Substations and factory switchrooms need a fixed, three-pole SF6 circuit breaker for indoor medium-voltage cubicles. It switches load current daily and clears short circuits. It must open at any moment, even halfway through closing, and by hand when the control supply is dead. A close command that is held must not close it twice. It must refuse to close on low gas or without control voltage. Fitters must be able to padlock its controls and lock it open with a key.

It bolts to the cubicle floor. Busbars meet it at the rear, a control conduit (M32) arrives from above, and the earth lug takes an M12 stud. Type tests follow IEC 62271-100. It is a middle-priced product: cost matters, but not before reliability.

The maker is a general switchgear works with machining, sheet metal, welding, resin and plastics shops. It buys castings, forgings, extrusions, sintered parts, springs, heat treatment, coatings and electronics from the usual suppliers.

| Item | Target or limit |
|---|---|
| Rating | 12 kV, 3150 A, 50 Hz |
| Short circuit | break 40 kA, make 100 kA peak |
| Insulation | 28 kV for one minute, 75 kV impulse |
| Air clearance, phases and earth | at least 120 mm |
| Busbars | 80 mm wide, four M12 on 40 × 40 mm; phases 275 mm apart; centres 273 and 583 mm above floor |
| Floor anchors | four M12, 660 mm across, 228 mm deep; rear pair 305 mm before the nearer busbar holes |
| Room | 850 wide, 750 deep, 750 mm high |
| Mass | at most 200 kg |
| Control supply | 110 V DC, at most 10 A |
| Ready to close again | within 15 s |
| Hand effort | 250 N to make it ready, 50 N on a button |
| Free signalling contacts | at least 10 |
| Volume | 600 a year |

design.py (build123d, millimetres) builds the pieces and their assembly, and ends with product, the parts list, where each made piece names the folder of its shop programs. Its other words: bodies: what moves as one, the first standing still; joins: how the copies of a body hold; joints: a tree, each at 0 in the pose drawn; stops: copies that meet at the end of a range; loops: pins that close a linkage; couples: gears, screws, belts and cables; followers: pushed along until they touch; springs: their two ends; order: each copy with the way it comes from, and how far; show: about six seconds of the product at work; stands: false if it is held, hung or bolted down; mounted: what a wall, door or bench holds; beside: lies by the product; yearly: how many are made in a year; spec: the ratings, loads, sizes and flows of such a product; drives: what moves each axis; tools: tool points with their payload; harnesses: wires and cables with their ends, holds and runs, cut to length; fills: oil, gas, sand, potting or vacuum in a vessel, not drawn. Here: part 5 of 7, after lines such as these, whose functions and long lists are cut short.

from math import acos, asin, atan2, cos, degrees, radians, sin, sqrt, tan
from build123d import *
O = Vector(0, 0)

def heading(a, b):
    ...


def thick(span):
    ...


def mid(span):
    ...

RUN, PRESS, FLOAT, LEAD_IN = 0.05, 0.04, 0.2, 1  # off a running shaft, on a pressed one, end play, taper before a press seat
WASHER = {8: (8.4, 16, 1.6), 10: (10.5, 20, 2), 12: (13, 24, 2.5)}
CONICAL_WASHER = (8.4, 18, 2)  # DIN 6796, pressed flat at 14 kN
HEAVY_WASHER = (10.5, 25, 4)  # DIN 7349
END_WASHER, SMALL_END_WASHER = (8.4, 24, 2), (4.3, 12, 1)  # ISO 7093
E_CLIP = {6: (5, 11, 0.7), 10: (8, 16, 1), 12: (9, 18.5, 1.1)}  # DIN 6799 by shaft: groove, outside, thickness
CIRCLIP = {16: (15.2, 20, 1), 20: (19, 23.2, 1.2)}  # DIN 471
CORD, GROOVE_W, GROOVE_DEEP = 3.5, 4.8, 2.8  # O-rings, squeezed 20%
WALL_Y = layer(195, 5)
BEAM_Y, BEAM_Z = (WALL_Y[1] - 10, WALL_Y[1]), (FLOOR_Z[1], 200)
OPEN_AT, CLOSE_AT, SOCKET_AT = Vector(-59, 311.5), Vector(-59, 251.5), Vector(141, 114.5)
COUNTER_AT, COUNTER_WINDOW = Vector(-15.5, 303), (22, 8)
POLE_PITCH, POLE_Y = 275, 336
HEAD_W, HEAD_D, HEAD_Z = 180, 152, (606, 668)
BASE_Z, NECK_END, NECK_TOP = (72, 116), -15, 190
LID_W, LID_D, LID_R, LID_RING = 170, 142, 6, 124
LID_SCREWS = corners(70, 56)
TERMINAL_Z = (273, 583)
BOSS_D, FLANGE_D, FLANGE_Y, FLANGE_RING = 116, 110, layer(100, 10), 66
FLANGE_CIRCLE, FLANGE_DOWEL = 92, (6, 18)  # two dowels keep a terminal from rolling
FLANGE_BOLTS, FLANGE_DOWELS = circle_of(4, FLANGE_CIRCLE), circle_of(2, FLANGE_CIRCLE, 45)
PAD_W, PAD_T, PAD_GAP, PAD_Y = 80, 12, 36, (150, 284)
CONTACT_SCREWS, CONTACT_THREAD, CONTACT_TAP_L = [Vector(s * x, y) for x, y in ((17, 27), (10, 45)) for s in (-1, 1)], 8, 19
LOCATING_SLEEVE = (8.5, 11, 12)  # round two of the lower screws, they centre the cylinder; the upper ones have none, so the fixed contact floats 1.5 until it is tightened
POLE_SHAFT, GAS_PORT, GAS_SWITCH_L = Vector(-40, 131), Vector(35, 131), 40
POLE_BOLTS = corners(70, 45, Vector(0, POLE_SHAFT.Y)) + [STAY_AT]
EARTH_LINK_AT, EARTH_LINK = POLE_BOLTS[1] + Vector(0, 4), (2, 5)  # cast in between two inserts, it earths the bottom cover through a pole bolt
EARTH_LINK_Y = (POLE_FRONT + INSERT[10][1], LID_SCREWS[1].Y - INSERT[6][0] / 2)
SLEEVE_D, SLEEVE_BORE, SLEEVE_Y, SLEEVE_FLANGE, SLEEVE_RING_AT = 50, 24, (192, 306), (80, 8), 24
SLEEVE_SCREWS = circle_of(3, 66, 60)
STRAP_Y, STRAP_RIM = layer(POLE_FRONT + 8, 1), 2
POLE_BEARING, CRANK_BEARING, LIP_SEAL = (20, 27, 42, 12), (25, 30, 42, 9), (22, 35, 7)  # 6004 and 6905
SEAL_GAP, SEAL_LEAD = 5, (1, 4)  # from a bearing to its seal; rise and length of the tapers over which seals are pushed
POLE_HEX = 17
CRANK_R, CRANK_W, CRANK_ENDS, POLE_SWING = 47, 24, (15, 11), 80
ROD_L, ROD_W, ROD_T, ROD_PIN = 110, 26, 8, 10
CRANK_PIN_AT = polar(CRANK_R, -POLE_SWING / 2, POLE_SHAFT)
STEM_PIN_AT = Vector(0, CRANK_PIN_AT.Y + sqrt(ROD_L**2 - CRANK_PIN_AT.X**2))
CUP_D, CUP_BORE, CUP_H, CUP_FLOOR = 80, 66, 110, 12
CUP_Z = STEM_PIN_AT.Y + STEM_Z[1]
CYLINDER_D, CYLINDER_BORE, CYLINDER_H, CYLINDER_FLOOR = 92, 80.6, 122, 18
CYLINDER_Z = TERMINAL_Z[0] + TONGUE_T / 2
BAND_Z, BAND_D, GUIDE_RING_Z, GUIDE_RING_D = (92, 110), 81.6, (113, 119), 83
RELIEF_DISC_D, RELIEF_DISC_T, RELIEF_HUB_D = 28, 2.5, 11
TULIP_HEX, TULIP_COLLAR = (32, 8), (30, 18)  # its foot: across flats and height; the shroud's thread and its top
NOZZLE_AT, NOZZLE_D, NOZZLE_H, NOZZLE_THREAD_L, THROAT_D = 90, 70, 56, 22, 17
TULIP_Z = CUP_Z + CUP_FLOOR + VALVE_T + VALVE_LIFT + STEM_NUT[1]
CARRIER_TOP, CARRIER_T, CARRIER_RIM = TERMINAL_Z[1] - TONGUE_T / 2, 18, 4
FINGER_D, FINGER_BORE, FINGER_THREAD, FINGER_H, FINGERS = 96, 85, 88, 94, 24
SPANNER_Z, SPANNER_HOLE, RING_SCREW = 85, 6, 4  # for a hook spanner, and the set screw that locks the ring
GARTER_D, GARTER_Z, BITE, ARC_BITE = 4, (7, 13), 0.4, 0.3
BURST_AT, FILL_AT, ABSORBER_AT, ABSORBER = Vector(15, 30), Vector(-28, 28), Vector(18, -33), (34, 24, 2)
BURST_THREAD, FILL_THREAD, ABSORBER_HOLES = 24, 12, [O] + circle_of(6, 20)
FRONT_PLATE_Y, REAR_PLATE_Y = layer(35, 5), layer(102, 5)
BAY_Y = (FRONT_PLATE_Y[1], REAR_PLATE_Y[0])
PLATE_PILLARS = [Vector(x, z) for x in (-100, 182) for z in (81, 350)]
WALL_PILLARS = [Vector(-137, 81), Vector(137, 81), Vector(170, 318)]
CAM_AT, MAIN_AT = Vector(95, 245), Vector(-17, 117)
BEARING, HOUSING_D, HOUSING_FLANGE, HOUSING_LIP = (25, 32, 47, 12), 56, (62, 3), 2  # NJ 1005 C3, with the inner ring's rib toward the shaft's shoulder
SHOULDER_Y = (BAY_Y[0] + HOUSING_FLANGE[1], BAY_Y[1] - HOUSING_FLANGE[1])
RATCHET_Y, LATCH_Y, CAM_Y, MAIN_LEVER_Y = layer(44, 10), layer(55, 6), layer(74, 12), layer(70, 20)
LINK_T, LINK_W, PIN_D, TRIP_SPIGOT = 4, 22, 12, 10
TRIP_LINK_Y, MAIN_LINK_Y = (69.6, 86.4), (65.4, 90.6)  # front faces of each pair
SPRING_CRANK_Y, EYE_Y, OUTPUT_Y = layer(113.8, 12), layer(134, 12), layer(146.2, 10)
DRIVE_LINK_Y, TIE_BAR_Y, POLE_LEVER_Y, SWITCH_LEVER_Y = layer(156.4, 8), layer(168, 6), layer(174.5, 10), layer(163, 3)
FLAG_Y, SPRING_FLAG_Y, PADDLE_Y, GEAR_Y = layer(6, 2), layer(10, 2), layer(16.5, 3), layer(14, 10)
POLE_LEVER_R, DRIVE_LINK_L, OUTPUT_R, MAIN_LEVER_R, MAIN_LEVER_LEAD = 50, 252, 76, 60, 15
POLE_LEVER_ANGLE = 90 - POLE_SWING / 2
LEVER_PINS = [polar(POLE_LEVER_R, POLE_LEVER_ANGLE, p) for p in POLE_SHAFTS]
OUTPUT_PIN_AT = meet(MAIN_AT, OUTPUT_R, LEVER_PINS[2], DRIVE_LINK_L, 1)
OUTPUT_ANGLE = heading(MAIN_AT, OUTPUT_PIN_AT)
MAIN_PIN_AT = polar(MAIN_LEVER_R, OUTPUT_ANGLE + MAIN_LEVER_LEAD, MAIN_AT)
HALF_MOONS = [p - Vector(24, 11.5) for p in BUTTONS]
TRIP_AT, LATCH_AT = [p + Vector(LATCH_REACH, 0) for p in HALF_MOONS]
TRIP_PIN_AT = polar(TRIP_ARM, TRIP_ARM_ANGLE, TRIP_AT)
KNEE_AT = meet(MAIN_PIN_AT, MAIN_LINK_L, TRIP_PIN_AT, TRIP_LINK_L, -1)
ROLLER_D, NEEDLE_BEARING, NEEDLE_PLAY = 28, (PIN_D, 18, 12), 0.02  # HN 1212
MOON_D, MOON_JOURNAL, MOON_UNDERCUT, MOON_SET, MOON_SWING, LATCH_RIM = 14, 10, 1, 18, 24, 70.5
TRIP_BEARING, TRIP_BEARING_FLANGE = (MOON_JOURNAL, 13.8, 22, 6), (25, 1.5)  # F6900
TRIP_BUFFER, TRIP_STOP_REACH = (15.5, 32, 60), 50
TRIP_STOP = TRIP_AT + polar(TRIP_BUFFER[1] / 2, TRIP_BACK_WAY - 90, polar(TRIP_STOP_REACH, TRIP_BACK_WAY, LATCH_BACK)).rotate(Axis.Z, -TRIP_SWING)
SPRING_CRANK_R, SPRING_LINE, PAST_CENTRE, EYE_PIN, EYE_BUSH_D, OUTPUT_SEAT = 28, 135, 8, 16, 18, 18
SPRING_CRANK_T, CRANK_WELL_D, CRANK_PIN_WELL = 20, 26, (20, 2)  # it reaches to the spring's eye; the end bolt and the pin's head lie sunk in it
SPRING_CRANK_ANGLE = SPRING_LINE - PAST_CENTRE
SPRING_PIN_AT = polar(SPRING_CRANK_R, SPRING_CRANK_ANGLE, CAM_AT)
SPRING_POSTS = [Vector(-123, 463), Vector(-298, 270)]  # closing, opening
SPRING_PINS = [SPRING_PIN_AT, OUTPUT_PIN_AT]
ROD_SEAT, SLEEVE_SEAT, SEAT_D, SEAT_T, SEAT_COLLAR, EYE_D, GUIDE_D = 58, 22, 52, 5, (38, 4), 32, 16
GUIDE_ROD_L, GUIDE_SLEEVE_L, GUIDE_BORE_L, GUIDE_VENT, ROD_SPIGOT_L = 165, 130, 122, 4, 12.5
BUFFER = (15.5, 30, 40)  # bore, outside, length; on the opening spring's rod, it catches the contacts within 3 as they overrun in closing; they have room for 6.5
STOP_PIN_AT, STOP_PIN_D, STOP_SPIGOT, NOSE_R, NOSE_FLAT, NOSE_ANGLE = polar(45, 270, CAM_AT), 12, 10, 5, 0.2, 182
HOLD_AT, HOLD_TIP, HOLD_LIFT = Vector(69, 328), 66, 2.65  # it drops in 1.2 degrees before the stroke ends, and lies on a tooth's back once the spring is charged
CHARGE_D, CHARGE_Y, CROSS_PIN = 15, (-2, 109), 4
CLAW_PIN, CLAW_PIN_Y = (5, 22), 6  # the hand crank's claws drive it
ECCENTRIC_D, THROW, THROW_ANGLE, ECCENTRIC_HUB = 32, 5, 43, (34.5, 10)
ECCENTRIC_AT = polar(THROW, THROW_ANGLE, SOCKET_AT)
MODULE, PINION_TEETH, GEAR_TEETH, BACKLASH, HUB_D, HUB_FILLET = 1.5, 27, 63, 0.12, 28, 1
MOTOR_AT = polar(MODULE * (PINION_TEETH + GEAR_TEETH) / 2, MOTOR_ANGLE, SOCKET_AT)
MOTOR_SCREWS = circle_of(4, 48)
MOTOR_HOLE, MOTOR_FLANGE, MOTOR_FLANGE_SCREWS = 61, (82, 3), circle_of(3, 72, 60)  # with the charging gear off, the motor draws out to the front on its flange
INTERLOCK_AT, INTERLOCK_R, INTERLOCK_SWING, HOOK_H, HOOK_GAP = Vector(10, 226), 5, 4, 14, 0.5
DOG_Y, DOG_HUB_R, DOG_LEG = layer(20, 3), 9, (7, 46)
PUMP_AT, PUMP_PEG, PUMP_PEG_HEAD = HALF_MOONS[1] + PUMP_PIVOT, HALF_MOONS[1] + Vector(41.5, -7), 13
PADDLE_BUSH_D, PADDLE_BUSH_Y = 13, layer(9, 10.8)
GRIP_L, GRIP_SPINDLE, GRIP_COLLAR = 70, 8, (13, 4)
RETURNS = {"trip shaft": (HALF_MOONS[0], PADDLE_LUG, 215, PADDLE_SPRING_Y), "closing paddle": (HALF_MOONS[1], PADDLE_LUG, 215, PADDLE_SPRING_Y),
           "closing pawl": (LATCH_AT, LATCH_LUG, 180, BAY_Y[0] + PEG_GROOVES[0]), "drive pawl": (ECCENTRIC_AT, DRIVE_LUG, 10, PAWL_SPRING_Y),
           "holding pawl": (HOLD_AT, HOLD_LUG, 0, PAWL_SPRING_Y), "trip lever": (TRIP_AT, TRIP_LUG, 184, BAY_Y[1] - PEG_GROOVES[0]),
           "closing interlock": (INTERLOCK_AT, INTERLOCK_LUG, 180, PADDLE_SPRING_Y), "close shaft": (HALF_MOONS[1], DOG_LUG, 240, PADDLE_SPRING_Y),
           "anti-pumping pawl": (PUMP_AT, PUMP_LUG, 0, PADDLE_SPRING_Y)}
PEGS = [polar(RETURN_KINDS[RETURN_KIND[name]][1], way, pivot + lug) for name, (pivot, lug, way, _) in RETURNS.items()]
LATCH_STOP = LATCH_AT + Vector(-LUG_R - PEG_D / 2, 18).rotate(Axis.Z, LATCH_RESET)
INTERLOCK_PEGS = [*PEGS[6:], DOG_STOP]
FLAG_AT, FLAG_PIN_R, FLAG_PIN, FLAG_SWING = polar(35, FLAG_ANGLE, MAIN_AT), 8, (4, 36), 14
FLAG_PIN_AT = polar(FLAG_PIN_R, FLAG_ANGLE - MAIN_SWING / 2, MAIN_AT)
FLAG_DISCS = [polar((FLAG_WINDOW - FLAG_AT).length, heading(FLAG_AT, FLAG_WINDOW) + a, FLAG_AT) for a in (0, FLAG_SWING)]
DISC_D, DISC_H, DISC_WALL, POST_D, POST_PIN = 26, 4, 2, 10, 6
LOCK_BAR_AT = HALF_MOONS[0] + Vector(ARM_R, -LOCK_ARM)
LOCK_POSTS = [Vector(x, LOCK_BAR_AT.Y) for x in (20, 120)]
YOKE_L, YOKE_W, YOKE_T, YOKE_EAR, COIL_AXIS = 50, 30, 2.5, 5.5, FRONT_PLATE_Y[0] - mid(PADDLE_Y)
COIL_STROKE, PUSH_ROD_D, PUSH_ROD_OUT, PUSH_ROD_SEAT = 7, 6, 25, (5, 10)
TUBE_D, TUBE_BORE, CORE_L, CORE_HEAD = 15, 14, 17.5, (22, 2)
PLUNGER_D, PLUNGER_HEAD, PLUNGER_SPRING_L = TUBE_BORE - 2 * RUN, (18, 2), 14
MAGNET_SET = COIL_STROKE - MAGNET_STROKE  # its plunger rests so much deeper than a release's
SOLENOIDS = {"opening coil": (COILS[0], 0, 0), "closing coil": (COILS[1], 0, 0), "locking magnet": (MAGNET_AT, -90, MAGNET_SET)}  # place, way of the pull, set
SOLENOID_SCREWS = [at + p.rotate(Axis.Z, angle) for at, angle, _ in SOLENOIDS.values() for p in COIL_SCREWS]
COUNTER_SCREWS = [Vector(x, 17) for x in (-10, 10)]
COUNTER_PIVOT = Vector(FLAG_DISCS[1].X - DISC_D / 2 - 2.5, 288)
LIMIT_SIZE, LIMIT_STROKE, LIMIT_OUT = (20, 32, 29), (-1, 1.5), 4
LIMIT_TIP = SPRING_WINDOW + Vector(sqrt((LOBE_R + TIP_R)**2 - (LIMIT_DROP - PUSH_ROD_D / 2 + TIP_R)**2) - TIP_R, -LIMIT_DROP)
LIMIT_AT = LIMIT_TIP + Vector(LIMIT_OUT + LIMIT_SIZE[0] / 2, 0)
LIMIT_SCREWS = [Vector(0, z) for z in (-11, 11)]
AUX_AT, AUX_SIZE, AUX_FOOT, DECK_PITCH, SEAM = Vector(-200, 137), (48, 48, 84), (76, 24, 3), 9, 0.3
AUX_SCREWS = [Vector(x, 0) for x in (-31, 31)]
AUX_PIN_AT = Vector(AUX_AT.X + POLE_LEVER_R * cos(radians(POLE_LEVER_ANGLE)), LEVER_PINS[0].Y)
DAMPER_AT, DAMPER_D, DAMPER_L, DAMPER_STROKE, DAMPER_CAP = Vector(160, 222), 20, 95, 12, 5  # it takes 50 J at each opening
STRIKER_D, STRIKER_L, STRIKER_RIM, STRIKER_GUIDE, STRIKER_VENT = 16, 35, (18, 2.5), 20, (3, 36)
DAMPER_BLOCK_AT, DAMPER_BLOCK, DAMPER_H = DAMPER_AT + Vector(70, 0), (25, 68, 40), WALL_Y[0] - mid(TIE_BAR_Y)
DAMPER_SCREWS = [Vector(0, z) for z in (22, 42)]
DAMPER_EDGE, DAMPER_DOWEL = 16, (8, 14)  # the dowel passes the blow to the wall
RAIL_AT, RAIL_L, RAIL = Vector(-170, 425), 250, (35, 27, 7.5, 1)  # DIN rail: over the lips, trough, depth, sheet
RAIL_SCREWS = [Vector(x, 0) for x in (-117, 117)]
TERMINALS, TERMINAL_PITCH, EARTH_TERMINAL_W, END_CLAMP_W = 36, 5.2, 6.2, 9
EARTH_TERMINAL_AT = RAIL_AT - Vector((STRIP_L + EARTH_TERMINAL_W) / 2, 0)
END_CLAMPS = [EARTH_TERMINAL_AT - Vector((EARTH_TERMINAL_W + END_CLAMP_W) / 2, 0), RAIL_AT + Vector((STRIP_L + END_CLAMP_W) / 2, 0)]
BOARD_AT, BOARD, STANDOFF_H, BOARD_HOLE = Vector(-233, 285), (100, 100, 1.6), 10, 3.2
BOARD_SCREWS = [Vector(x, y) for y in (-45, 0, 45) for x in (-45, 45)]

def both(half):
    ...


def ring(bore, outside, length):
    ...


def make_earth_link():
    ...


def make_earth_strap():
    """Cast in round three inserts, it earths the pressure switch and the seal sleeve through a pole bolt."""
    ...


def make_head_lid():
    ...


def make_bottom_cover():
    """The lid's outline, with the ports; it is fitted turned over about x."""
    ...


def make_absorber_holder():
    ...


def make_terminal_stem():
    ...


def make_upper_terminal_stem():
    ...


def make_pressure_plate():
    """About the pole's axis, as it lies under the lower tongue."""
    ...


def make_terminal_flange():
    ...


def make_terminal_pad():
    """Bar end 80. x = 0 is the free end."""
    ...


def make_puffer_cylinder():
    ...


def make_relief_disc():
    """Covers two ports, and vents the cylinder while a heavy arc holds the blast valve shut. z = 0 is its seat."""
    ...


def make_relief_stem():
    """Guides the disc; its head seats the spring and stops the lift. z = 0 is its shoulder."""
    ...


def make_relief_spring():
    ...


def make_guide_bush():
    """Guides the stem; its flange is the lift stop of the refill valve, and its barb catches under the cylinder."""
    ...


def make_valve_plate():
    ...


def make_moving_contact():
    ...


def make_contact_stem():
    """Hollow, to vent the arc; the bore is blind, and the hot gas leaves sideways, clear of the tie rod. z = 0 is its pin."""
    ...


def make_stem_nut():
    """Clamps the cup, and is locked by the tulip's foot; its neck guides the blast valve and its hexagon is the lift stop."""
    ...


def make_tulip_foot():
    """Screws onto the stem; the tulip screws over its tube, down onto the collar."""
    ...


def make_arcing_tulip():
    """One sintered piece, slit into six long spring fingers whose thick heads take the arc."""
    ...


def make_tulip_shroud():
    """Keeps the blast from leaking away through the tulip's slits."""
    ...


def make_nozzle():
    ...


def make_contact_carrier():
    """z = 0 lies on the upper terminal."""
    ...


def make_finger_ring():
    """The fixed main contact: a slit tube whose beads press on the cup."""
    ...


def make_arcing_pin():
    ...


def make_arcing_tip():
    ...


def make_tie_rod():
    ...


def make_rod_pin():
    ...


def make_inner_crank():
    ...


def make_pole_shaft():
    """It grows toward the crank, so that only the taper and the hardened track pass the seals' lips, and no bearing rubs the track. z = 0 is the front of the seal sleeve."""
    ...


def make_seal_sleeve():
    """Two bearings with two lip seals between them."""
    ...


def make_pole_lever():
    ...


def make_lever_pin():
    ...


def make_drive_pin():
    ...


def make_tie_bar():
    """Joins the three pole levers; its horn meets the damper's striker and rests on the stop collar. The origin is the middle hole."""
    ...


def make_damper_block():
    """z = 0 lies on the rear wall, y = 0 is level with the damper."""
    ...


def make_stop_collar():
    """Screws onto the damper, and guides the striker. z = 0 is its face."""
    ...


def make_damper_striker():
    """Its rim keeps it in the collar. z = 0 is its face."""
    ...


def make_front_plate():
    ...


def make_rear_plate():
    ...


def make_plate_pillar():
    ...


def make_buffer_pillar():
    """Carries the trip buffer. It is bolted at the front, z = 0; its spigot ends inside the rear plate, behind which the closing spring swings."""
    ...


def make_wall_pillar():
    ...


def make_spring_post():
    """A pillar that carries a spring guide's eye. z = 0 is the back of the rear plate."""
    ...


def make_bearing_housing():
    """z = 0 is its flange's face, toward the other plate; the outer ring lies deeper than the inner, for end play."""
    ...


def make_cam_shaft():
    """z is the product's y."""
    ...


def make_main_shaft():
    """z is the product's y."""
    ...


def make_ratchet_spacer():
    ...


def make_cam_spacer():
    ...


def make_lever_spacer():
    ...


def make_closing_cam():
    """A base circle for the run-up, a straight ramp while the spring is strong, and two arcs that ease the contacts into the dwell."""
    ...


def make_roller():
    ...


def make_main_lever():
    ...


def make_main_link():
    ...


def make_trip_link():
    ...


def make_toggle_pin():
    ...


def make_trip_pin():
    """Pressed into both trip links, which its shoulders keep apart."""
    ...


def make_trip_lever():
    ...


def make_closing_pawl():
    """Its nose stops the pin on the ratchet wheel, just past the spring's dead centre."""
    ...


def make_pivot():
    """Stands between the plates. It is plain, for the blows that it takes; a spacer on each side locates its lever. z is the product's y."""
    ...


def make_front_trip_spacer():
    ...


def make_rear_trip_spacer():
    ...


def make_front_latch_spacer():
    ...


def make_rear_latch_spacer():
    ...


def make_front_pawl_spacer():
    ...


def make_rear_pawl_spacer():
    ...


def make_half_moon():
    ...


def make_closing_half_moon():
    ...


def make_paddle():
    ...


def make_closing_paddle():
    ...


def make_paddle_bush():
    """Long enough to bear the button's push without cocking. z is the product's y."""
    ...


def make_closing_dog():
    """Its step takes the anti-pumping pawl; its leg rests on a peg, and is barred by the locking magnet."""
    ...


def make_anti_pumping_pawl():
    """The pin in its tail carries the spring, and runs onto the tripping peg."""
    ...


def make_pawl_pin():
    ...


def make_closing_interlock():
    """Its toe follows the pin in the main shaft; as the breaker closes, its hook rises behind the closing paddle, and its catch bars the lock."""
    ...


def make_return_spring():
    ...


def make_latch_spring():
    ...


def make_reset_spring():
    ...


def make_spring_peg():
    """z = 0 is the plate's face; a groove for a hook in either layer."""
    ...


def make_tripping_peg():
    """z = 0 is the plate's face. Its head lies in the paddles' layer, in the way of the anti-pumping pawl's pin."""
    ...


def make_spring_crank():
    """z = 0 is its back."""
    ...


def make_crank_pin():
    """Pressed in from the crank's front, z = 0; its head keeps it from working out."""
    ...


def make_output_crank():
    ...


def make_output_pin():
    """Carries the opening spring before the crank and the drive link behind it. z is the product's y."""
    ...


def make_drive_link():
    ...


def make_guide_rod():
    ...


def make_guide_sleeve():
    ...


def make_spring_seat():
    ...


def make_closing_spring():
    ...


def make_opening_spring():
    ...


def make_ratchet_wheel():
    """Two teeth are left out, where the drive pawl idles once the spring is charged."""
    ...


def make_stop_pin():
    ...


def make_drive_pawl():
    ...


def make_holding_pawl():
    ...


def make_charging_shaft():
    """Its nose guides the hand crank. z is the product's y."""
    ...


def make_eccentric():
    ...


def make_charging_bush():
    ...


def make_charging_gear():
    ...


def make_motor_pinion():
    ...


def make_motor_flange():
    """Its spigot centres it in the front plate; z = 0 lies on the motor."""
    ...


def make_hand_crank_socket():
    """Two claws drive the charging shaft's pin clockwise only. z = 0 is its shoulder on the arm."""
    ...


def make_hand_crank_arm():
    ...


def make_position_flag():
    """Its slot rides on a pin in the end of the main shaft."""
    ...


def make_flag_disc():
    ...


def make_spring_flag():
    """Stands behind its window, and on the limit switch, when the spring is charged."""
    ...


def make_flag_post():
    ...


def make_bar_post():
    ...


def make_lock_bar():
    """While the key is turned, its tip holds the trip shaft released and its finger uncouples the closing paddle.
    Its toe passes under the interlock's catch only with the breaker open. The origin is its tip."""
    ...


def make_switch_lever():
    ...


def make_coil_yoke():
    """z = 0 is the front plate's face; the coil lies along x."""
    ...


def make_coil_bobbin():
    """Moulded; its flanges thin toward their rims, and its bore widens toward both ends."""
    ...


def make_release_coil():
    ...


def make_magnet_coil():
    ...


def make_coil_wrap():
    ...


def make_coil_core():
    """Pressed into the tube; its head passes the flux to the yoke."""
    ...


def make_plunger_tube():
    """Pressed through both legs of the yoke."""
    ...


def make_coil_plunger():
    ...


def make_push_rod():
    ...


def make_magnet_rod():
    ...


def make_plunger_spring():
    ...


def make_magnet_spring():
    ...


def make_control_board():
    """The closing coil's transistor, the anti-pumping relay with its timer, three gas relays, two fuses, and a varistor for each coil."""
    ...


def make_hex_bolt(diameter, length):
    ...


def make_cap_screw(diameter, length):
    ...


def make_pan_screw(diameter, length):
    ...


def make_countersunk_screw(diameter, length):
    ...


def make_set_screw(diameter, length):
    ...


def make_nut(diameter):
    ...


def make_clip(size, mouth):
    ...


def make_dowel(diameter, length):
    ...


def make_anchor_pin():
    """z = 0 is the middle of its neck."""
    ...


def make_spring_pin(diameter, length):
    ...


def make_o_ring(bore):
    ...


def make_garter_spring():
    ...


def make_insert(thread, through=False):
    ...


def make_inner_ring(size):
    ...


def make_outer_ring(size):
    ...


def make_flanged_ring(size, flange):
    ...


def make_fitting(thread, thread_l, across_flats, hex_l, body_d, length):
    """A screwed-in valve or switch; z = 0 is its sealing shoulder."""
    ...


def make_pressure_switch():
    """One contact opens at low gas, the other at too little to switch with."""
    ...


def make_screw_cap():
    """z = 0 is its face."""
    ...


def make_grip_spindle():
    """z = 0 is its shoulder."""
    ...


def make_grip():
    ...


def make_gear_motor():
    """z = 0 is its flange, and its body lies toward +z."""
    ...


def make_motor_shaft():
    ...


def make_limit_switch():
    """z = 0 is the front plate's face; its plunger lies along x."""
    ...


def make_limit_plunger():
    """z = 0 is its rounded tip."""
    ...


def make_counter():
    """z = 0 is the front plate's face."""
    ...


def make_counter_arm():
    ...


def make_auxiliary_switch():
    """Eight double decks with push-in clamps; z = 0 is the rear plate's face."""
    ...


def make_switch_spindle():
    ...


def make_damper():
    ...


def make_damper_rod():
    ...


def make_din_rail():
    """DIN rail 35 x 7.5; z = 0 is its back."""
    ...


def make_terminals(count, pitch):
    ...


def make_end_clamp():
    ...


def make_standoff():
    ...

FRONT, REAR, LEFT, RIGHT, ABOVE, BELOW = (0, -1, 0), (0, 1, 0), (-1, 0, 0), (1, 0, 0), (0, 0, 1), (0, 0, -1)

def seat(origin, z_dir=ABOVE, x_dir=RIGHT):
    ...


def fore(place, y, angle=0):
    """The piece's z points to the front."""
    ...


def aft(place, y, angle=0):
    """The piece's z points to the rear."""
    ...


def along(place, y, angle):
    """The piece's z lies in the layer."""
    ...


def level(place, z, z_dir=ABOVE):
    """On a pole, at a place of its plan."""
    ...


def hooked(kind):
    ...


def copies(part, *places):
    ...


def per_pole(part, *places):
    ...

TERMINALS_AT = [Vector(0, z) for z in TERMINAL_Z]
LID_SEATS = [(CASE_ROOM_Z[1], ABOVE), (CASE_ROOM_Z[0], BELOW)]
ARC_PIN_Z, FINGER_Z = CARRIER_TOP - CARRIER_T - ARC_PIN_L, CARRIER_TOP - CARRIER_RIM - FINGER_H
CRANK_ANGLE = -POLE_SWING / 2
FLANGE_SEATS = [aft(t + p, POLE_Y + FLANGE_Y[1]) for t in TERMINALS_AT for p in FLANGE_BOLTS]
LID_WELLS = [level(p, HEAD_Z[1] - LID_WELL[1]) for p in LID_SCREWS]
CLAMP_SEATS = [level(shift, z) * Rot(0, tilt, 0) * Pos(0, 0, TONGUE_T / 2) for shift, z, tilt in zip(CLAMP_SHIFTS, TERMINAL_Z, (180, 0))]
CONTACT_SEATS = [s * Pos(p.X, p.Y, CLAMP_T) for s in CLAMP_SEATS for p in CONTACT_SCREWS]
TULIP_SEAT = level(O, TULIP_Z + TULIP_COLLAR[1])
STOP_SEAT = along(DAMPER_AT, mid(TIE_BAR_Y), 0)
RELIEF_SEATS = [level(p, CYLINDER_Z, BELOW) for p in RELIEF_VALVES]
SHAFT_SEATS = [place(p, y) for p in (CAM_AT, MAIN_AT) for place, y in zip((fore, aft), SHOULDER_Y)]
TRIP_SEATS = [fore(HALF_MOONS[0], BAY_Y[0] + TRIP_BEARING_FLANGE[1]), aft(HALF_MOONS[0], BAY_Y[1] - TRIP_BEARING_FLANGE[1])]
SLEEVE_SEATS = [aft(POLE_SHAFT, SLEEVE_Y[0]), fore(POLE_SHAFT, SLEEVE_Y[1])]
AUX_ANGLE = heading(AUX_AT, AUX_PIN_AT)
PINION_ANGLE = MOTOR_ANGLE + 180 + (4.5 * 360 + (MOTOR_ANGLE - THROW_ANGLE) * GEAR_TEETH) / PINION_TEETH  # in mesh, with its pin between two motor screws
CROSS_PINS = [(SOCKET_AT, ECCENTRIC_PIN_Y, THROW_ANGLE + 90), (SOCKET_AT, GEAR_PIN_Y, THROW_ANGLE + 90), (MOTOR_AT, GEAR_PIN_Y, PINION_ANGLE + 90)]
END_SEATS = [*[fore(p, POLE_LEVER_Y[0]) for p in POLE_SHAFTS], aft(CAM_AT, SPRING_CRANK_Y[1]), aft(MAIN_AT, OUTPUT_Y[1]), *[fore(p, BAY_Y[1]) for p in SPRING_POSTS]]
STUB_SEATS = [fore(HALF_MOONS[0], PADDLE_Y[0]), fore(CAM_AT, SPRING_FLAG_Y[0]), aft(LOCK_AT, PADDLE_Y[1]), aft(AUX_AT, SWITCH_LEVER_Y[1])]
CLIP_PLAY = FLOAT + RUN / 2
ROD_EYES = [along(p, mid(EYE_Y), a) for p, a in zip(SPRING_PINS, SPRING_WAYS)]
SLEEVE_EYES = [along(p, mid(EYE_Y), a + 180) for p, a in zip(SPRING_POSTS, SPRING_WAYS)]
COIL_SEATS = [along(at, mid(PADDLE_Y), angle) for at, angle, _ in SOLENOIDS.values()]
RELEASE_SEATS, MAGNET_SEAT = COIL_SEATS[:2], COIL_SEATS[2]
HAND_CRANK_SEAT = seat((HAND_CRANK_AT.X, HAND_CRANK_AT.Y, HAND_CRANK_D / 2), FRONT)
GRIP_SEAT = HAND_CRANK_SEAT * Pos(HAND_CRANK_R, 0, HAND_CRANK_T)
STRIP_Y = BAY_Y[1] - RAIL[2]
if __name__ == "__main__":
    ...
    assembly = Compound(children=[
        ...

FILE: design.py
        *per_pole(make_insert(10), *[fore(p, WALL_Y[1]) for p in POLE_BOLTS]),  # Insert M10
        *per_pole(make_insert(12, through=True), fore(GAS_PORT, WALL_Y[1])),  # Gas port
        *per_pole(make_earth_link(), aft(EARTH_LINK_AT, POLE_Y + EARTH_LINK_Y[0])),  # Earth link
        *per_pole(make_earth_strap(), fore(O, POLE_Y + STRAP_Y[1])),  # Earth strap
        *per_pole(make_head_lid(), level(O, *LID_SEATS[0])),  # Head lid
        *per_pole(make_bottom_cover(), level(O, *LID_SEATS[1])),  # Bottom cover
        *per_pole(make_o_ring(LID_RING), *[level(O, *s) * Pos(0, 0, GROOVE_DEEP / 2) for s in LID_SEATS]),  # Lid seal
        *per_pole(ring(*WASHER[8]), *LID_WELLS),  # Lid washer
        *per_pole(make_cap_screw(8, 30), *[s * Pos(0, 0, WASHER[8][2]) for s in LID_WELLS]),  # Lid screw
        *per_pole(make_screw_cap(), *[level(p, HEAD_Z[1]) for p in LID_SCREWS]),  # Lid plug
        *per_pole(make_countersunk_screw(6, 22), *[level(p, BASE_Z[0], BELOW) for p in LID_SCREWS]),  # Bottom screw
        *per_pole(make_fitting(BURST_THREAD, 11, 32, 8, 28, 10), level(BURST_AT, BASE_Z[0], BELOW)),  # Bursting disc
        *per_pole(make_fitting(FILL_THREAD, 11, 17, 6, 14, 14), level(FILL_AT, BASE_Z[0], BELOW)),  # Filling valve
        *per_pole(make_pressure_switch(), fore(GAS_PORT, WALL_Y[1])),  # Pressure switch
        *per_pole(make_absorber_holder(), level(ABSORBER_AT, LID_SEATS[1][0])),  # Absorber holder
        *per_pole(ring(6, ABSORBER[0] - 2 * ABSORBER[2] - FLOAT, ABSORBER[1] - ABSORBER[2]), level(ABSORBER_AT, LID_SEATS[1][0])),  # Absorber
        *per_pole(make_cap_screw(5, 30), level(ABSORBER_AT, LID_SEATS[1][0] + ABSORBER[1])),  # Absorber screw
        *per_pole(make_terminal_stem(), aft(TERMINALS_AT[0], POLE_Y)),  # Terminal stem
        *per_pole(make_upper_terminal_stem(), aft(TERMINALS_AT[1], POLE_Y)),  # Upper terminal stem
        *per_pole(make_terminal_flange(), *[aft(t, POLE_Y + FLANGE_Y[0]) for t in TERMINALS_AT]),  # Terminal flange
        *per_pole(make_dowel(*FLANGE_DOWEL), *[fore(t + p, POLE_Y + FLANGE_Y[1]) for t in TERMINALS_AT for p in FLANGE_DOWELS]),  # Flange dowel
        *per_pole(make_terminal_pad(), *[seat((x, POLE_Y + PAD_Y[1], z), RIGHT, FRONT) for z in TERMINAL_Z for x in both((PAD_GAP + PAD_T) / 2)]),  # Terminal pad
        *per_pole(make_o_ring(FLANGE_RING), *[aft(t, POLE_Y + FLANGE_Y[0] + GROOVE_DEEP / 2) for t in TERMINALS_AT]),  # Terminal seal
        *per_pole(ring(*WASHER[8]), *FLANGE_SEATS),  # Flange washer
        *per_pole(make_hex_bolt(8, 25), *[s * Pos(0, 0, WASHER[8][2]) for s in FLANGE_SEATS]),  # Flange bolt
        *per_pole(make_pressure_plate(), *CLAMP_SEATS),  # Pressure plate
        *per_pole(ring(*CONICAL_WASHER), *CONTACT_SEATS),  # Conical washer
        *per_pole(make_cap_screw(CONTACT_THREAD, 55), *[s * Pos(0, 0, CONICAL_WASHER[2]) for s in CONTACT_SEATS]),  # Contact screw
        *per_pole(make_puffer_cylinder(), level(O, CYLINDER_Z)),  # Puffer cylinder
        *per_pole(ring(*LOCATING_SLEEVE), *[level(p, CYLINDER_Z + LOCATING_SLEEVE[2] / 3, BELOW) for p in CONTACT_SCREWS[:2]]),  # Locating sleeve
        *per_pole(make_relief_disc(), *RELIEF_SEATS),  # Relief disc
        *per_pole(make_relief_spring(), *[s * Pos(0, 0, RELIEF_DISC_T) for s in RELIEF_SEATS]),  # Relief spring
        *per_pole(make_relief_stem(), *RELIEF_SEATS),  # Relief stem
        *per_pole(make_clip((CUP_D, BAND_D, thick(BAND_Z) - FLOAT), 0.05), level(O, CYLINDER_Z + BAND_Z[0])),  # Contact band
        *per_pole(make_clip((CUP_D + 2 * RUN, GUIDE_RING_D, thick(GUIDE_RING_Z) - FLOAT), 0.03), level(O, CYLINDER_Z + GUIDE_RING_Z[0])),  # Guide ring
        *per_pole(make_guide_bush(), level(O, CYLINDER_Z)),  # Guide bush
        *per_pole(make_valve_plate(), level(O, CYLINDER_Z + CYLINDER_FLOOR), level(O, CUP_Z + CUP_FLOOR)),  # Valve plate
        *per_pole(make_moving_contact(), level(O, CUP_Z)),  # Moving contact
        *per_pole(make_contact_stem(), level(O, STEM_PIN_AT.Y)),  # Contact stem
        *per_pole(make_stem_nut(), level(O, CUP_Z + CUP_FLOOR)),  # Stem nut
        *per_pole(make_tulip_foot(), level(O, TULIP_Z)),  # Tulip foot
        *per_pole(make_arcing_tulip(), TULIP_SEAT),  # Arcing tulip
        *per_pole(make_tulip_shroud(), level(O, TULIP_Z + TULIP_HEX[1])),  # Tulip shroud
        *per_pole(make_nozzle(), level(O, CUP_Z + NOZZLE_AT)),  # Nozzle
        *per_pole(make_contact_carrier(), level(O, CARRIER_TOP)),  # Contact carrier
        *per_pole(make_finger_ring(), level(O, FINGER_Z)),  # Finger ring
        *per_pole(make_set_screw(RING_SCREW, RING_SCREW), seat((FINGER_THREAD / 2 + RING_SCREW, POLE_Y, FINGER_Z + SPANNER_Z), RIGHT, REAR)),  # Ring set screw
        *per_pole(make_garter_spring(), *[level(O, FINGER_Z + z) for z in GARTER_Z]),  # Garter spring
        *per_pole(make_arcing_pin(), level(O, ARC_PIN_Z)),  # Arcing pin
        *per_pole(make_arcing_tip(), level(O, ARC_PIN_Z)),  # Arcing tip
        *per_pole(make_tie_rod(), fore(CRANK_PIN_AT, POLE_Y + ROD_T / 2, heading(CRANK_PIN_AT, STEM_PIN_AT))),  # Tie rod
        *per_pole(make_rod_pin(), *[aft(p, POLE_Y - CRANK_W / 2) for p in (CRANK_PIN_AT, STEM_PIN_AT)]),  # Rod pin
        *per_pole(make_clip(E_CLIP[10], 0.8), *[aft(p, POLE_Y + CRANK_W / 2 + CLIP_PLAY, 180) for p in (CRANK_PIN_AT, STEM_PIN_AT)]),  # Rod clip
        *per_pole(make_inner_crank(), fore(POLE_SHAFT, POLE_Y, CRANK_ANGLE)),  # Inner crank
        *per_pole(make_set_screw(6, 6), along(POLE_SHAFT, POLE_Y, CRANK_ANGLE - 90) * Pos(0, 0, (POLE_HEX - RUN) / 2 + 6)),  # Crank set screw
        *per_pole(make_pole_shaft(), aft(POLE_SHAFT, SLEEVE_Y[0], CRANK_ANGLE)),  # Pole shaft
        *per_pole(make_seal_sleeve(), SLEEVE_SEATS[0]),  # Seal sleeve
        *per_pole(make_o_ring(44), SLEEVE_SEATS[0] * Pos(0, 0, SLEEVE_RING_AT + GROOVE_W / 2)),  # Sleeve seal
        *per_pole(ring(*LIP_SEAL), *[s * Pos(0, 0, size[3] + SEAL_GAP) for s, size in zip(SLEEVE_SEATS, (POLE_BEARING, CRANK_BEARING))]),  # Lip seal
        *per_pole(make_outer_ring(POLE_BEARING), SLEEVE_SEATS[0]),  # Pole bearing outer ring
        *per_pole(make_inner_ring(POLE_BEARING), SLEEVE_SEATS[0]),  # Pole bearing inner ring
        *per_pole(make_outer_ring(CRANK_BEARING), SLEEVE_SEATS[1]),  # Crank bearing outer ring
        *per_pole(make_inner_ring(CRANK_BEARING), SLEEVE_SEATS[1]),  # Crank bearing inner ring
        *per_pole(make_clip(CIRCLIP[20], 0.2), fore(POLE_SHAFT, SLEEVE_Y[0])),  # Shaft circlip
        *per_pole(make_cap_screw(6, 16), *[fore(POLE_SHAFT + p, SLEEVE_Y[0]) for p in SLEEVE_SCREWS]),  # Sleeve screw
        *per_pole(ring(*WASHER[10]), *[fore(p, WALL_Y[0]) for p in POLE_BOLTS[2:]]),  # Pole washer
        *per_pole(make_hex_bolt(10, 25), *[fore(p, WALL_Y[0] - WASHER[10][2]) for p in POLE_BOLTS[2:]]),  # Pole bolt
        *per_pole(ring(*HEAVY_WASHER), *[fore(p, BEAM_Y[0]) for p in POLE_BOLTS[:2]]),  # Beam washer
        *per_pole(make_hex_bolt(10, 30), *[fore(p, BEAM_Y[0] - HEAVY_WASHER[2]) for p in POLE_BOLTS[:2]]),  # Beam bolt
        *per_pole(make_pole_lever(), fore(POLE_SHAFT, POLE_LEVER_Y[1], POLE_LEVER_ANGLE)),  # Pole lever
        *copies(make_lever_pin(), *[fore(p, POLE_LEVER_Y[1]) for p in LEVER_PINS[:2]]),  # Lever pin
        fore(LEVER_PINS[2], POLE_LEVER_Y[1]) * make_drive_pin(),  # Drive pin-1
        fore(LEVER_PINS[2], TIE_BAR_Y[0] - FLOAT) * ring(*WASHER[12]),  # Link washer-1
        *copies(make_clip(E_CLIP[12], 0.8), *[fore(p, y - CLIP_PLAY, -90) for p, y in zip(LEVER_PINS, (TIE_BAR_Y[0], TIE_BAR_Y[0], DRIVE_LINK_Y[0]))]),  # Lever clip
        fore(LEVER_PINS[1], TIE_BAR_Y[1]) * make_tie_bar(),  # Tie bar-1
        fore(AUX_PIN_AT, TIE_BAR_Y[1]) * make_dowel(POST_PIN, 12),  # Switch pin-1
        fore(DAMPER_BLOCK_AT, WALL_Y[0]) * make_damper_block(),  # Damper block-1
        fore(DAMPER_BLOCK_AT, WALL_Y[1]) * make_dowel(*DAMPER_DOWEL),  # Damper dowel-1
        STOP_SEAT * Pos(0, 0, STRIKER_L + DAMPER_CAP) * make_damper(),  # Damper-1
        STOP_SEAT * Pos(0, 0, STRIKER_L) * make_damper_rod(),  # Damper rod-1
        STOP_SEAT * make_damper_striker(),  # Damper striker-1
        STOP_SEAT * make_stop_collar(),  # Stop collar-1
        along(DAMPER_BLOCK_AT + Vector(DAMPER_BLOCK[0] / 2, 0), mid(TIE_BAR_Y), 0) * make_nut(DAMPER_D),  # Damper nut-1
        *copies(make_hex_bolt(8, 16), *[aft(p, WALL_Y[1]) for p in [DAMPER_BLOCK_AT + s for s in DAMPER_SCREWS] + WALL_PILLARS + SPRING_POSTS]),  # Wall bolt

        fore(O, FRONT_PLATE_Y[1]) * make_front_plate(),  # Front plate-1
        fore(O, REAR_PLATE_Y[1]) * make_rear_plate(),  # Rear plate-1
        *copies(make_plate_pillar(), *[aft(p, BAY_Y[0]) for p in PLATE_PILLARS]),  # Plate pillar
        aft(TRIP_STOP, BAY_Y[0]) * make_buffer_pillar(),  # Buffer pillar-1
        aft(TRIP_STOP, mid(BAY_Y) - TRIP_BUFFER[2] / 2) * ring(*TRIP_BUFFER),  # Trip buffer-1
        *copies(make_wall_pillar(), *[aft(p, REAR_PLATE_Y[1]) for p in WALL_PILLARS]),  # Wall pillar
        *copies(make_spring_post(), *[aft(p, REAR_PLATE_Y[1]) for p in SPRING_POSTS]),  # Spring post

        *copies(make_hex_bolt(8, 16), *[aft(p, REAR_PLATE_Y[1]) for p in PLATE_PILLARS], *[fore(p, BAY_Y[1]) for p in WALL_PILLARS], *[fore(p, FRONT_PLATE_Y[0]) for p in (*PLATE_PILLARS, TRIP_STOP)]),  # Pillar bolt
        *copies(ring(*END_WASHER), *END_SEATS),  # End washer
        *copies(make_hex_bolt(8, 16), *[s * Pos(0, 0, END_WASHER[2]) for s in END_SEATS]),  # End bolt
        *copies(ring(*SMALL_END_WASHER), *STUB_SEATS),  # Stub washer
        *copies(make_pan_screw(4, 6), *[s * Pos(0, 0, SMALL_END_WASHER[2]) for s in STUB_SEATS]),  # Stub screw
        *copies(make_bearing_housing(), *SHAFT_SEATS),  # Bearing housing
        *copies(make_outer_ring(BEARING), *[s * Pos(0, 0, FLOAT) for s in SHAFT_SEATS]),  # Shaft bearing outer ring
        *copies(make_inner_ring(BEARING), *SHAFT_SEATS),  # Shaft bearing inner ring
        aft(CAM_AT, 0, SPRING_CRANK_ANGLE) * make_cam_shaft(),  # Cam shaft-1
        fore(CAM_AT, CAM_Y[1]) * make_closing_cam(),  # Closing cam-1
        fore(CAM_AT, RATCHET_Y[1]) * make_ratchet_wheel(),  # Ratchet wheel-1
        aft(STOP_PIN_AT, RATCHET_Y[0]) * make_stop_pin(),  # Stop pin-1
        aft(CAM_AT, SHOULDER_Y[0]) * make_ratchet_spacer(),  # Ratchet spacer-1
        aft(CAM_AT, CAM_Y[1]) * make_cam_spacer(),  # Cam spacer-1
        fore(CAM_AT, SPRING_CRANK_Y[0] + SPRING_CRANK_T, SPRING_CRANK_ANGLE) * make_spring_crank(),  # Spring crank-1
        aft(SPRING_PIN_AT, SPRING_CRANK_Y[0]) * make_crank_pin(),  # Crank pin-1
        aft(MAIN_AT, 0, OUTPUT_ANGLE) * make_main_shaft(),  # Main shaft-1
        fore(MAIN_AT, MAIN_LEVER_Y[1], OUTPUT_ANGLE + MAIN_LEVER_LEAD) * make_main_lever(),  # Main lever-1
        aft(MAIN_AT, MAIN_LEVER_Y[1]) * make_lever_spacer(),  # Lever spacer-1
        fore(MAIN_AT, OUTPUT_Y[1], OUTPUT_ANGLE) * make_output_crank(),  # Output crank-1
        aft(OUTPUT_PIN_AT, 0) * make_output_pin(),  # Output pin-1
        fore(OUTPUT_PIN_AT, DRIVE_LINK_Y[1], heading(OUTPUT_PIN_AT, LEVER_PINS[2])) * make_drive_link(),  # Drive link-1
        *copies(make_guide_rod(), *ROD_EYES),  # Guide rod
        *copies(ring(EYE_PIN, EYE_BUSH_D + PRESS, thick(EYE_Y)), *[aft(p, EYE_Y[0]) for p in SPRING_PINS]),  # Eye bush
        *copies(make_guide_sleeve(), *SLEEVE_EYES),  # Guide sleeve
        *copies(make_spring_seat(), *[eye * Pos(0, 0, z - SEAT_T) for eyes, z in ((ROD_EYES, ROD_SEAT), (SLEEVE_EYES, SLEEVE_SEAT)) for eye in eyes]),  # Spring seat
        ROD_EYES[0] * Pos(0, 0, ROD_SEAT) * make_closing_spring(),  # Closing spring-1
        ROD_EYES[1] * Pos(0, 0, ROD_SEAT) * make_opening_spring(),  # Opening spring-1
        ROD_EYES[1] * Pos(0, 0, ROD_SEAT + ROD_SPIGOT_L) * ring(*BUFFER),  # Closing buffer-1
        *copies(make_clip(CIRCLIP[16], 0.2), *[fore(p, EYE_Y[0] - CLIP_PLAY) for p in (*SPRING_POSTS, OUTPUT_PIN_AT)], aft(OUTPUT_PIN_AT, DRIVE_LINK_Y[1] + CLIP_PLAY), aft(SPRING_PIN_AT, EYE_Y[1] + CLIP_PLAY)),  # Eye circlip
        *copies(make_main_link(), *[aft(MAIN_PIN_AT, y, heading(MAIN_PIN_AT, KNEE_AT)) for y in MAIN_LINK_Y]),  # Main link
        *copies(make_trip_link(), *[aft(TRIP_PIN_AT, y, heading(TRIP_PIN_AT, KNEE_AT)) for y in TRIP_LINK_Y]),  # Trip link
        aft(KNEE_AT, CAM_Y[0]) * make_roller(),  # Roller-1
        aft(KNEE_AT, CAM_Y[0]) * ring(*NEEDLE_BEARING),  # Needle bearing-1
        *copies(make_toggle_pin(), *[aft(p, MAIN_LINK_Y[0]) for p in (MAIN_PIN_AT, KNEE_AT)]),  # Toggle pin
        aft(TRIP_PIN_AT, TRIP_LINK_Y[0]) * make_trip_pin(),  # Trip pin-1
        *copies(make_clip(E_CLIP[12], 0.8), *[aft(p, MAIN_LINK_Y[1] + LINK_T + CLIP_PLAY, -90) for p in (MAIN_PIN_AT, KNEE_AT)]),  # Toggle clip
        fore(TRIP_AT, CAM_Y[1]) * make_trip_lever(),  # Trip lever-1
        fore(LATCH_AT, LATCH_Y[1]) * make_closing_pawl(),  # Closing pawl-1
        fore(HOLD_AT, RATCHET_Y[1]) * make_holding_pawl(),  # Holding pawl-1
        aft(TRIP_AT, 0) * make_pivot(),  # Trip pivot-1
        aft(LATCH_AT, 0) * make_pivot(),  # Latch pivot-1
        aft(HOLD_AT, 0) * make_pivot(),  # Pawl pivot-1
        aft(TRIP_AT, BAY_Y[0]) * make_front_trip_spacer(),  # Front trip spacer-1
        fore(TRIP_AT, BAY_Y[1]) * make_rear_trip_spacer(),  # Rear trip spacer-1
        aft(LATCH_AT, BAY_Y[0]) * make_front_latch_spacer(),  # Front latch spacer-1
        fore(LATCH_AT, BAY_Y[1]) * make_rear_latch_spacer(),  # Rear latch spacer-1
        aft(HOLD_AT, BAY_Y[0]) * make_front_pawl_spacer(),  # Front pawl spacer-1
        fore(HOLD_AT, BAY_Y[1]) * make_rear_pawl_spacer(),  # Rear pawl spacer-1
        aft(HALF_MOONS[0], 0, MOON_SET) * make_half_moon(),  # Half moon-1
        *copies(make_flanged_ring(TRIP_BEARING, TRIP_BEARING_FLANGE), *TRIP_SEATS),  # Trip bearing outer ring
        *copies(make_inner_ring(TRIP_BEARING), *TRIP_SEATS),  # Trip bearing inner ring
        fore(HALF_MOONS[0], PADDLE_Y[1]) * make_paddle(),  # Paddle-1
        aft(HALF_MOONS[1], 0, MOON_SET) * make_closing_half_moon(),  # Closing half moon-1
        fore(HALF_MOONS[1], DOG_Y[1]) * make_closing_dog(),  # Closing dog-1
        fore(HALF_MOONS[1], PADDLE_Y[1]) * make_closing_paddle(),  # Closing paddle-1
        aft(HALF_MOONS[1], 0) * make_paddle_bush(),  # Paddle bush-1
        aft(PUMP_AT, PADDLE_Y[0]) * make_pawl_pin(),  # Pawl pin-1
        fore(PUMP_AT, DOG_Y[1]) * make_anti_pumping_pawl(),  # Anti-pumping pawl-1
        *copies(make_clip(E_CLIP[POST_PIN], 0.8), fore(HALF_MOONS[1], PADDLE_BUSH_Y[0] - CLIP_PLAY), aft(PUMP_AT, DOG_Y[1] + CLIP_PLAY, 90)),  # Paddle clip
        *copies(make_return_spring(), *hooked("Return")),  # Return spring
        *copies(make_latch_spring(), *hooked("Latch")),  # Latch spring
        *copies(make_reset_spring(), *hooked("Reset")),  # Reset spring
        *copies(make_anchor_pin(), *[(fore if name == "closing pawl" else aft)(p + lug, y) for name, (p, lug, _, y) in RETURNS.items()]),  # Anchor pin
        *copies(make_spring_peg(), *[fore(p, FRONT_PLATE_Y[0]) for p in PEGS[:2]], *[aft(p, BAY_Y[0]) for p in (*PEGS[2:5], LATCH_STOP)], fore(PEGS[5], BAY_Y[1])),  # Spring peg
        *copies(make_spring_peg(), *[fore(p, FRONT_PLATE_Y[0]) for p in INTERLOCK_PEGS]),  # Spring peg
        fore(PUMP_PEG, FRONT_PLATE_Y[0]) * make_tripping_peg(),  # Tripping peg-1
        fore(INTERLOCK_AT, PADDLE_Y[1]) * make_closing_interlock(),  # Closing interlock-1
        aft(SOCKET_AT, 0, THROW_ANGLE) * make_charging_shaft(),  # Charging shaft-1
        *copies(make_charging_bush(), fore(SOCKET_AT, BAY_Y[0]), aft(SOCKET_AT, BAY_Y[1])),  # Charging bush
        aft(ECCENTRIC_AT, RATCHET_Y[0] - FLOAT, THROW_ANGLE) * make_eccentric(),  # Eccentric-1
        fore(ECCENTRIC_AT, RATCHET_Y[1]) * make_drive_pawl(),  # Drive pawl-1
        fore(SOCKET_AT, GEAR_Y[1], THROW_ANGLE) * make_charging_gear(),  # Charging gear-1
        fore(MOTOR_AT, GEAR_Y[1], PINION_ANGLE) * make_motor_pinion(),  # Motor pinion-1
        *copies(make_spring_pin(CROSS_PIN, HUB_D), *[along(*pin) * Pos(0, 0, -HUB_D / 2) for pin in CROSS_PINS]),  # Cross pin
        along(SOCKET_AT, CLAW_PIN_Y, THROW_ANGLE + 90) * Pos(0, 0, -CLAW_PIN[1] / 2) * make_spring_pin(*CLAW_PIN),  # Claw pin-1
        aft(MOTOR_AT, BAY_Y[0]) * make_gear_motor(),  # Gear motor-1
        aft(MOTOR_AT, BAY_Y[0], PINION_ANGLE) * make_motor_shaft(),  # Motor shaft-1
        fore(MOTOR_AT, BAY_Y[0]) * make_motor_flange(),  # Motor flange-1
        *copies(make_cap_screw(5, 16), *[fore(MOTOR_AT + p, FRONT_PLATE_Y[0] - MOTOR_FLANGE[1]) for p in MOTOR_SCREWS]),  # Motor screw
        *copies(make_cap_screw(4, 8), *[fore(MOTOR_AT + p, FRONT_PLATE_Y[0] - MOTOR_FLANGE[1]) for p in MOTOR_FLANGE_SCREWS]),  # Motor flange screw
        HAND_CRANK_SEAT * make_hand_crank_arm(),  # Hand crank arm-1
        HAND_CRANK_SEAT * Rot(180, 0, 0) * make_hand_crank_socket(),  # Hand crank socket-1
        GRIP_SEAT * make_grip_spindle(),  # Grip spindle-1
        GRIP_SEAT * Pos(0, 0, GRIP_COLLAR[1] + FLOAT) * make_grip(),  # Grip-1

        fore(FLAG_AT, FLAG_Y[1]) * make_position_flag(),  # Position flag-1
        fore(FLAG_DISCS[0], FLAG_Y[0]) * make_flag_disc(),  # Open disc-1
        fore(FLAG_DISCS[1], FLAG_Y[0]) * make_flag_disc(),  # Closed disc-1
        fore(FLAG_AT, FRONT_PLATE_Y[0]) * make_flag_post(),  # Flag post-1
        aft(FLAG_PIN_AT, FLAG_Y[0] - 1) * make_dowel(*FLAG_PIN),  # Flag pin-1
        fore(CAM_AT, SPRING_FLAG_Y[1]) * make_spring_flag(),  # Spring flag-1
        fore(LOCK_BAR_AT, PADDLE_Y[1]) * make_lock_bar(),  # Lock bar-1
        *copies(make_bar_post(), *[fore(p, FRONT_PLATE_Y[0]) for p in (*LOCK_POSTS, INTERLOCK_AT)]),  # Bar post
        *copies(make_clip(E_CLIP[6], 0.8), fore(FLAG_AT, FLAG_Y[0] - CLIP_PLAY), *[fore(p, PADDLE_Y[0] - CLIP_PLAY) for p in (*LOCK_POSTS, INTERLOCK_AT)]),  # Post clip
        *copies(make_coil_yoke(), *[fore(at, FRONT_PLATE_Y[0], angle) for at, angle, _ in SOLENOIDS.values()]),  # Coil yoke
        *copies(make_coil_bobbin(), *COIL_SEATS),  # Coil bobbin
        *copies(make_release_coil(), *RELEASE_SEATS),  # Release coil
        MAGNET_SEAT * make_magnet_coil(),  # Magnet coil-1
        *copies(make_coil_wrap(), *COIL_SEATS),  # Coil wrap
        *copies(make_coil_core(), *COIL_SEATS),  # Coil core
        *copies(make_plunger_tube(), *COIL_SEATS),  # Plunger tube
        *copies(make_coil_plunger(), *RELEASE_SEATS, MAGNET_SEAT * Pos(0, 0, MAGNET_SET)),  # Coil plunger
        *copies(make_push_rod(), *RELEASE_SEATS),  # Push rod
        MAGNET_SEAT * make_magnet_rod(),  # Magnet rod-1
        *copies(make_plunger_spring(), *[s * Pos(0, 0, -YOKE_L / 2 - PLUNGER_SPRING_L) for s in RELEASE_SEATS]),  # Plunger spring
        MAGNET_SEAT * Pos(0, 0, MAGNET_SET - YOKE_L / 2 - PLUNGER_SPRING_L) * make_magnet_spring(),  # Magnet spring-1
        *copies(make_clip(E_CLIP[PUSH_ROD_D], 0.8), *[s * Pos(0, 0, YOKE_L / 2 + CORE_HEAD[1]) for s in COIL_SEATS]),  # Push rod clip
        *copies(make_cap_screw(4, 8), *[fore(p, FRONT_PLATE_Y[0] - YOKE_T) for p in SOLENOID_SCREWS]),  # Coil screw
        fore(LIMIT_AT, FRONT_PLATE_Y[0], 180) * make_limit_switch(),  # Limit switch-1
        along(LIMIT_TIP, mid(SPRING_FLAG_Y), 0) * make_limit_plunger(),  # Limit plunger-1
        *copies(make_pan_screw(3, 35), *[fore(LIMIT_AT + p, FRONT_PLATE_Y[0] - LIMIT_SIZE[2]) for p in LIMIT_SCREWS]),  # Limit screw
        fore(COUNTER_AT, FRONT_PLATE_Y[0]) * make_counter(),  # Counter-1
        fore(COUNTER_PIVOT, FLAG_Y[1]) * make_counter_arm(),  # Counter arm-1
        *copies(make_pan_screw(3, 6), *[fore(COUNTER_AT + p, FRONT_PLATE_Y[0] - 2) for p in COUNTER_SCREWS]),  # Counter screw
        fore(AUX_AT, BAY_Y[1]) * make_auxiliary_switch(),  # Auxiliary switch-1
        aft(AUX_AT, BAY_Y[1], AUX_ANGLE) * make_switch_spindle(),  # Switch spindle-1
        fore(AUX_AT, SWITCH_LEVER_Y[1], AUX_ANGLE) * make_switch_lever(),  # Switch lever-1
        *copies(make_cap_screw(4, 8), *[fore(AUX_AT + p, BAY_Y[1] - AUX_FOOT[2]) for p in AUX_SCREWS]),  # Switch screw
        fore(RAIL_AT, BAY_Y[1]) * make_din_rail(),  # DIN rail-1
        *copies(make_pan_screw(4, 6), *[fore(RAIL_AT + p, BAY_Y[1] - RAIL[3]) for p in RAIL_SCREWS]),  # Rail screw
        fore(RAIL_AT, STRIP_Y) * make_terminals(TERMINALS, TERMINAL_PITCH),  # Terminal strip-1
        fore(EARTH_TERMINAL_AT, STRIP_Y) * make_terminals(1, EARTH_TERMINAL_W),  # Earth terminal-1
        *copies(make_end_clamp(), *[fore(p, STRIP_Y) for p in END_CLAMPS]),  # End clamp
        *copies(make_standoff(), *[fore(BOARD_AT + p, BAY_Y[1]) for p in BOARD_SCREWS]),  # Standoff
        fore(BOARD_AT, BAY_Y[1] - STANDOFF_H) * make_control_board(),  # Control board-1
        *copies(make_pan_screw(3, 6), *[fore(BOARD_AT + p, BAY_Y[1] - STANDOFF_H - BOARD[2]) for p in BOARD_SCREWS]),  # Board screw
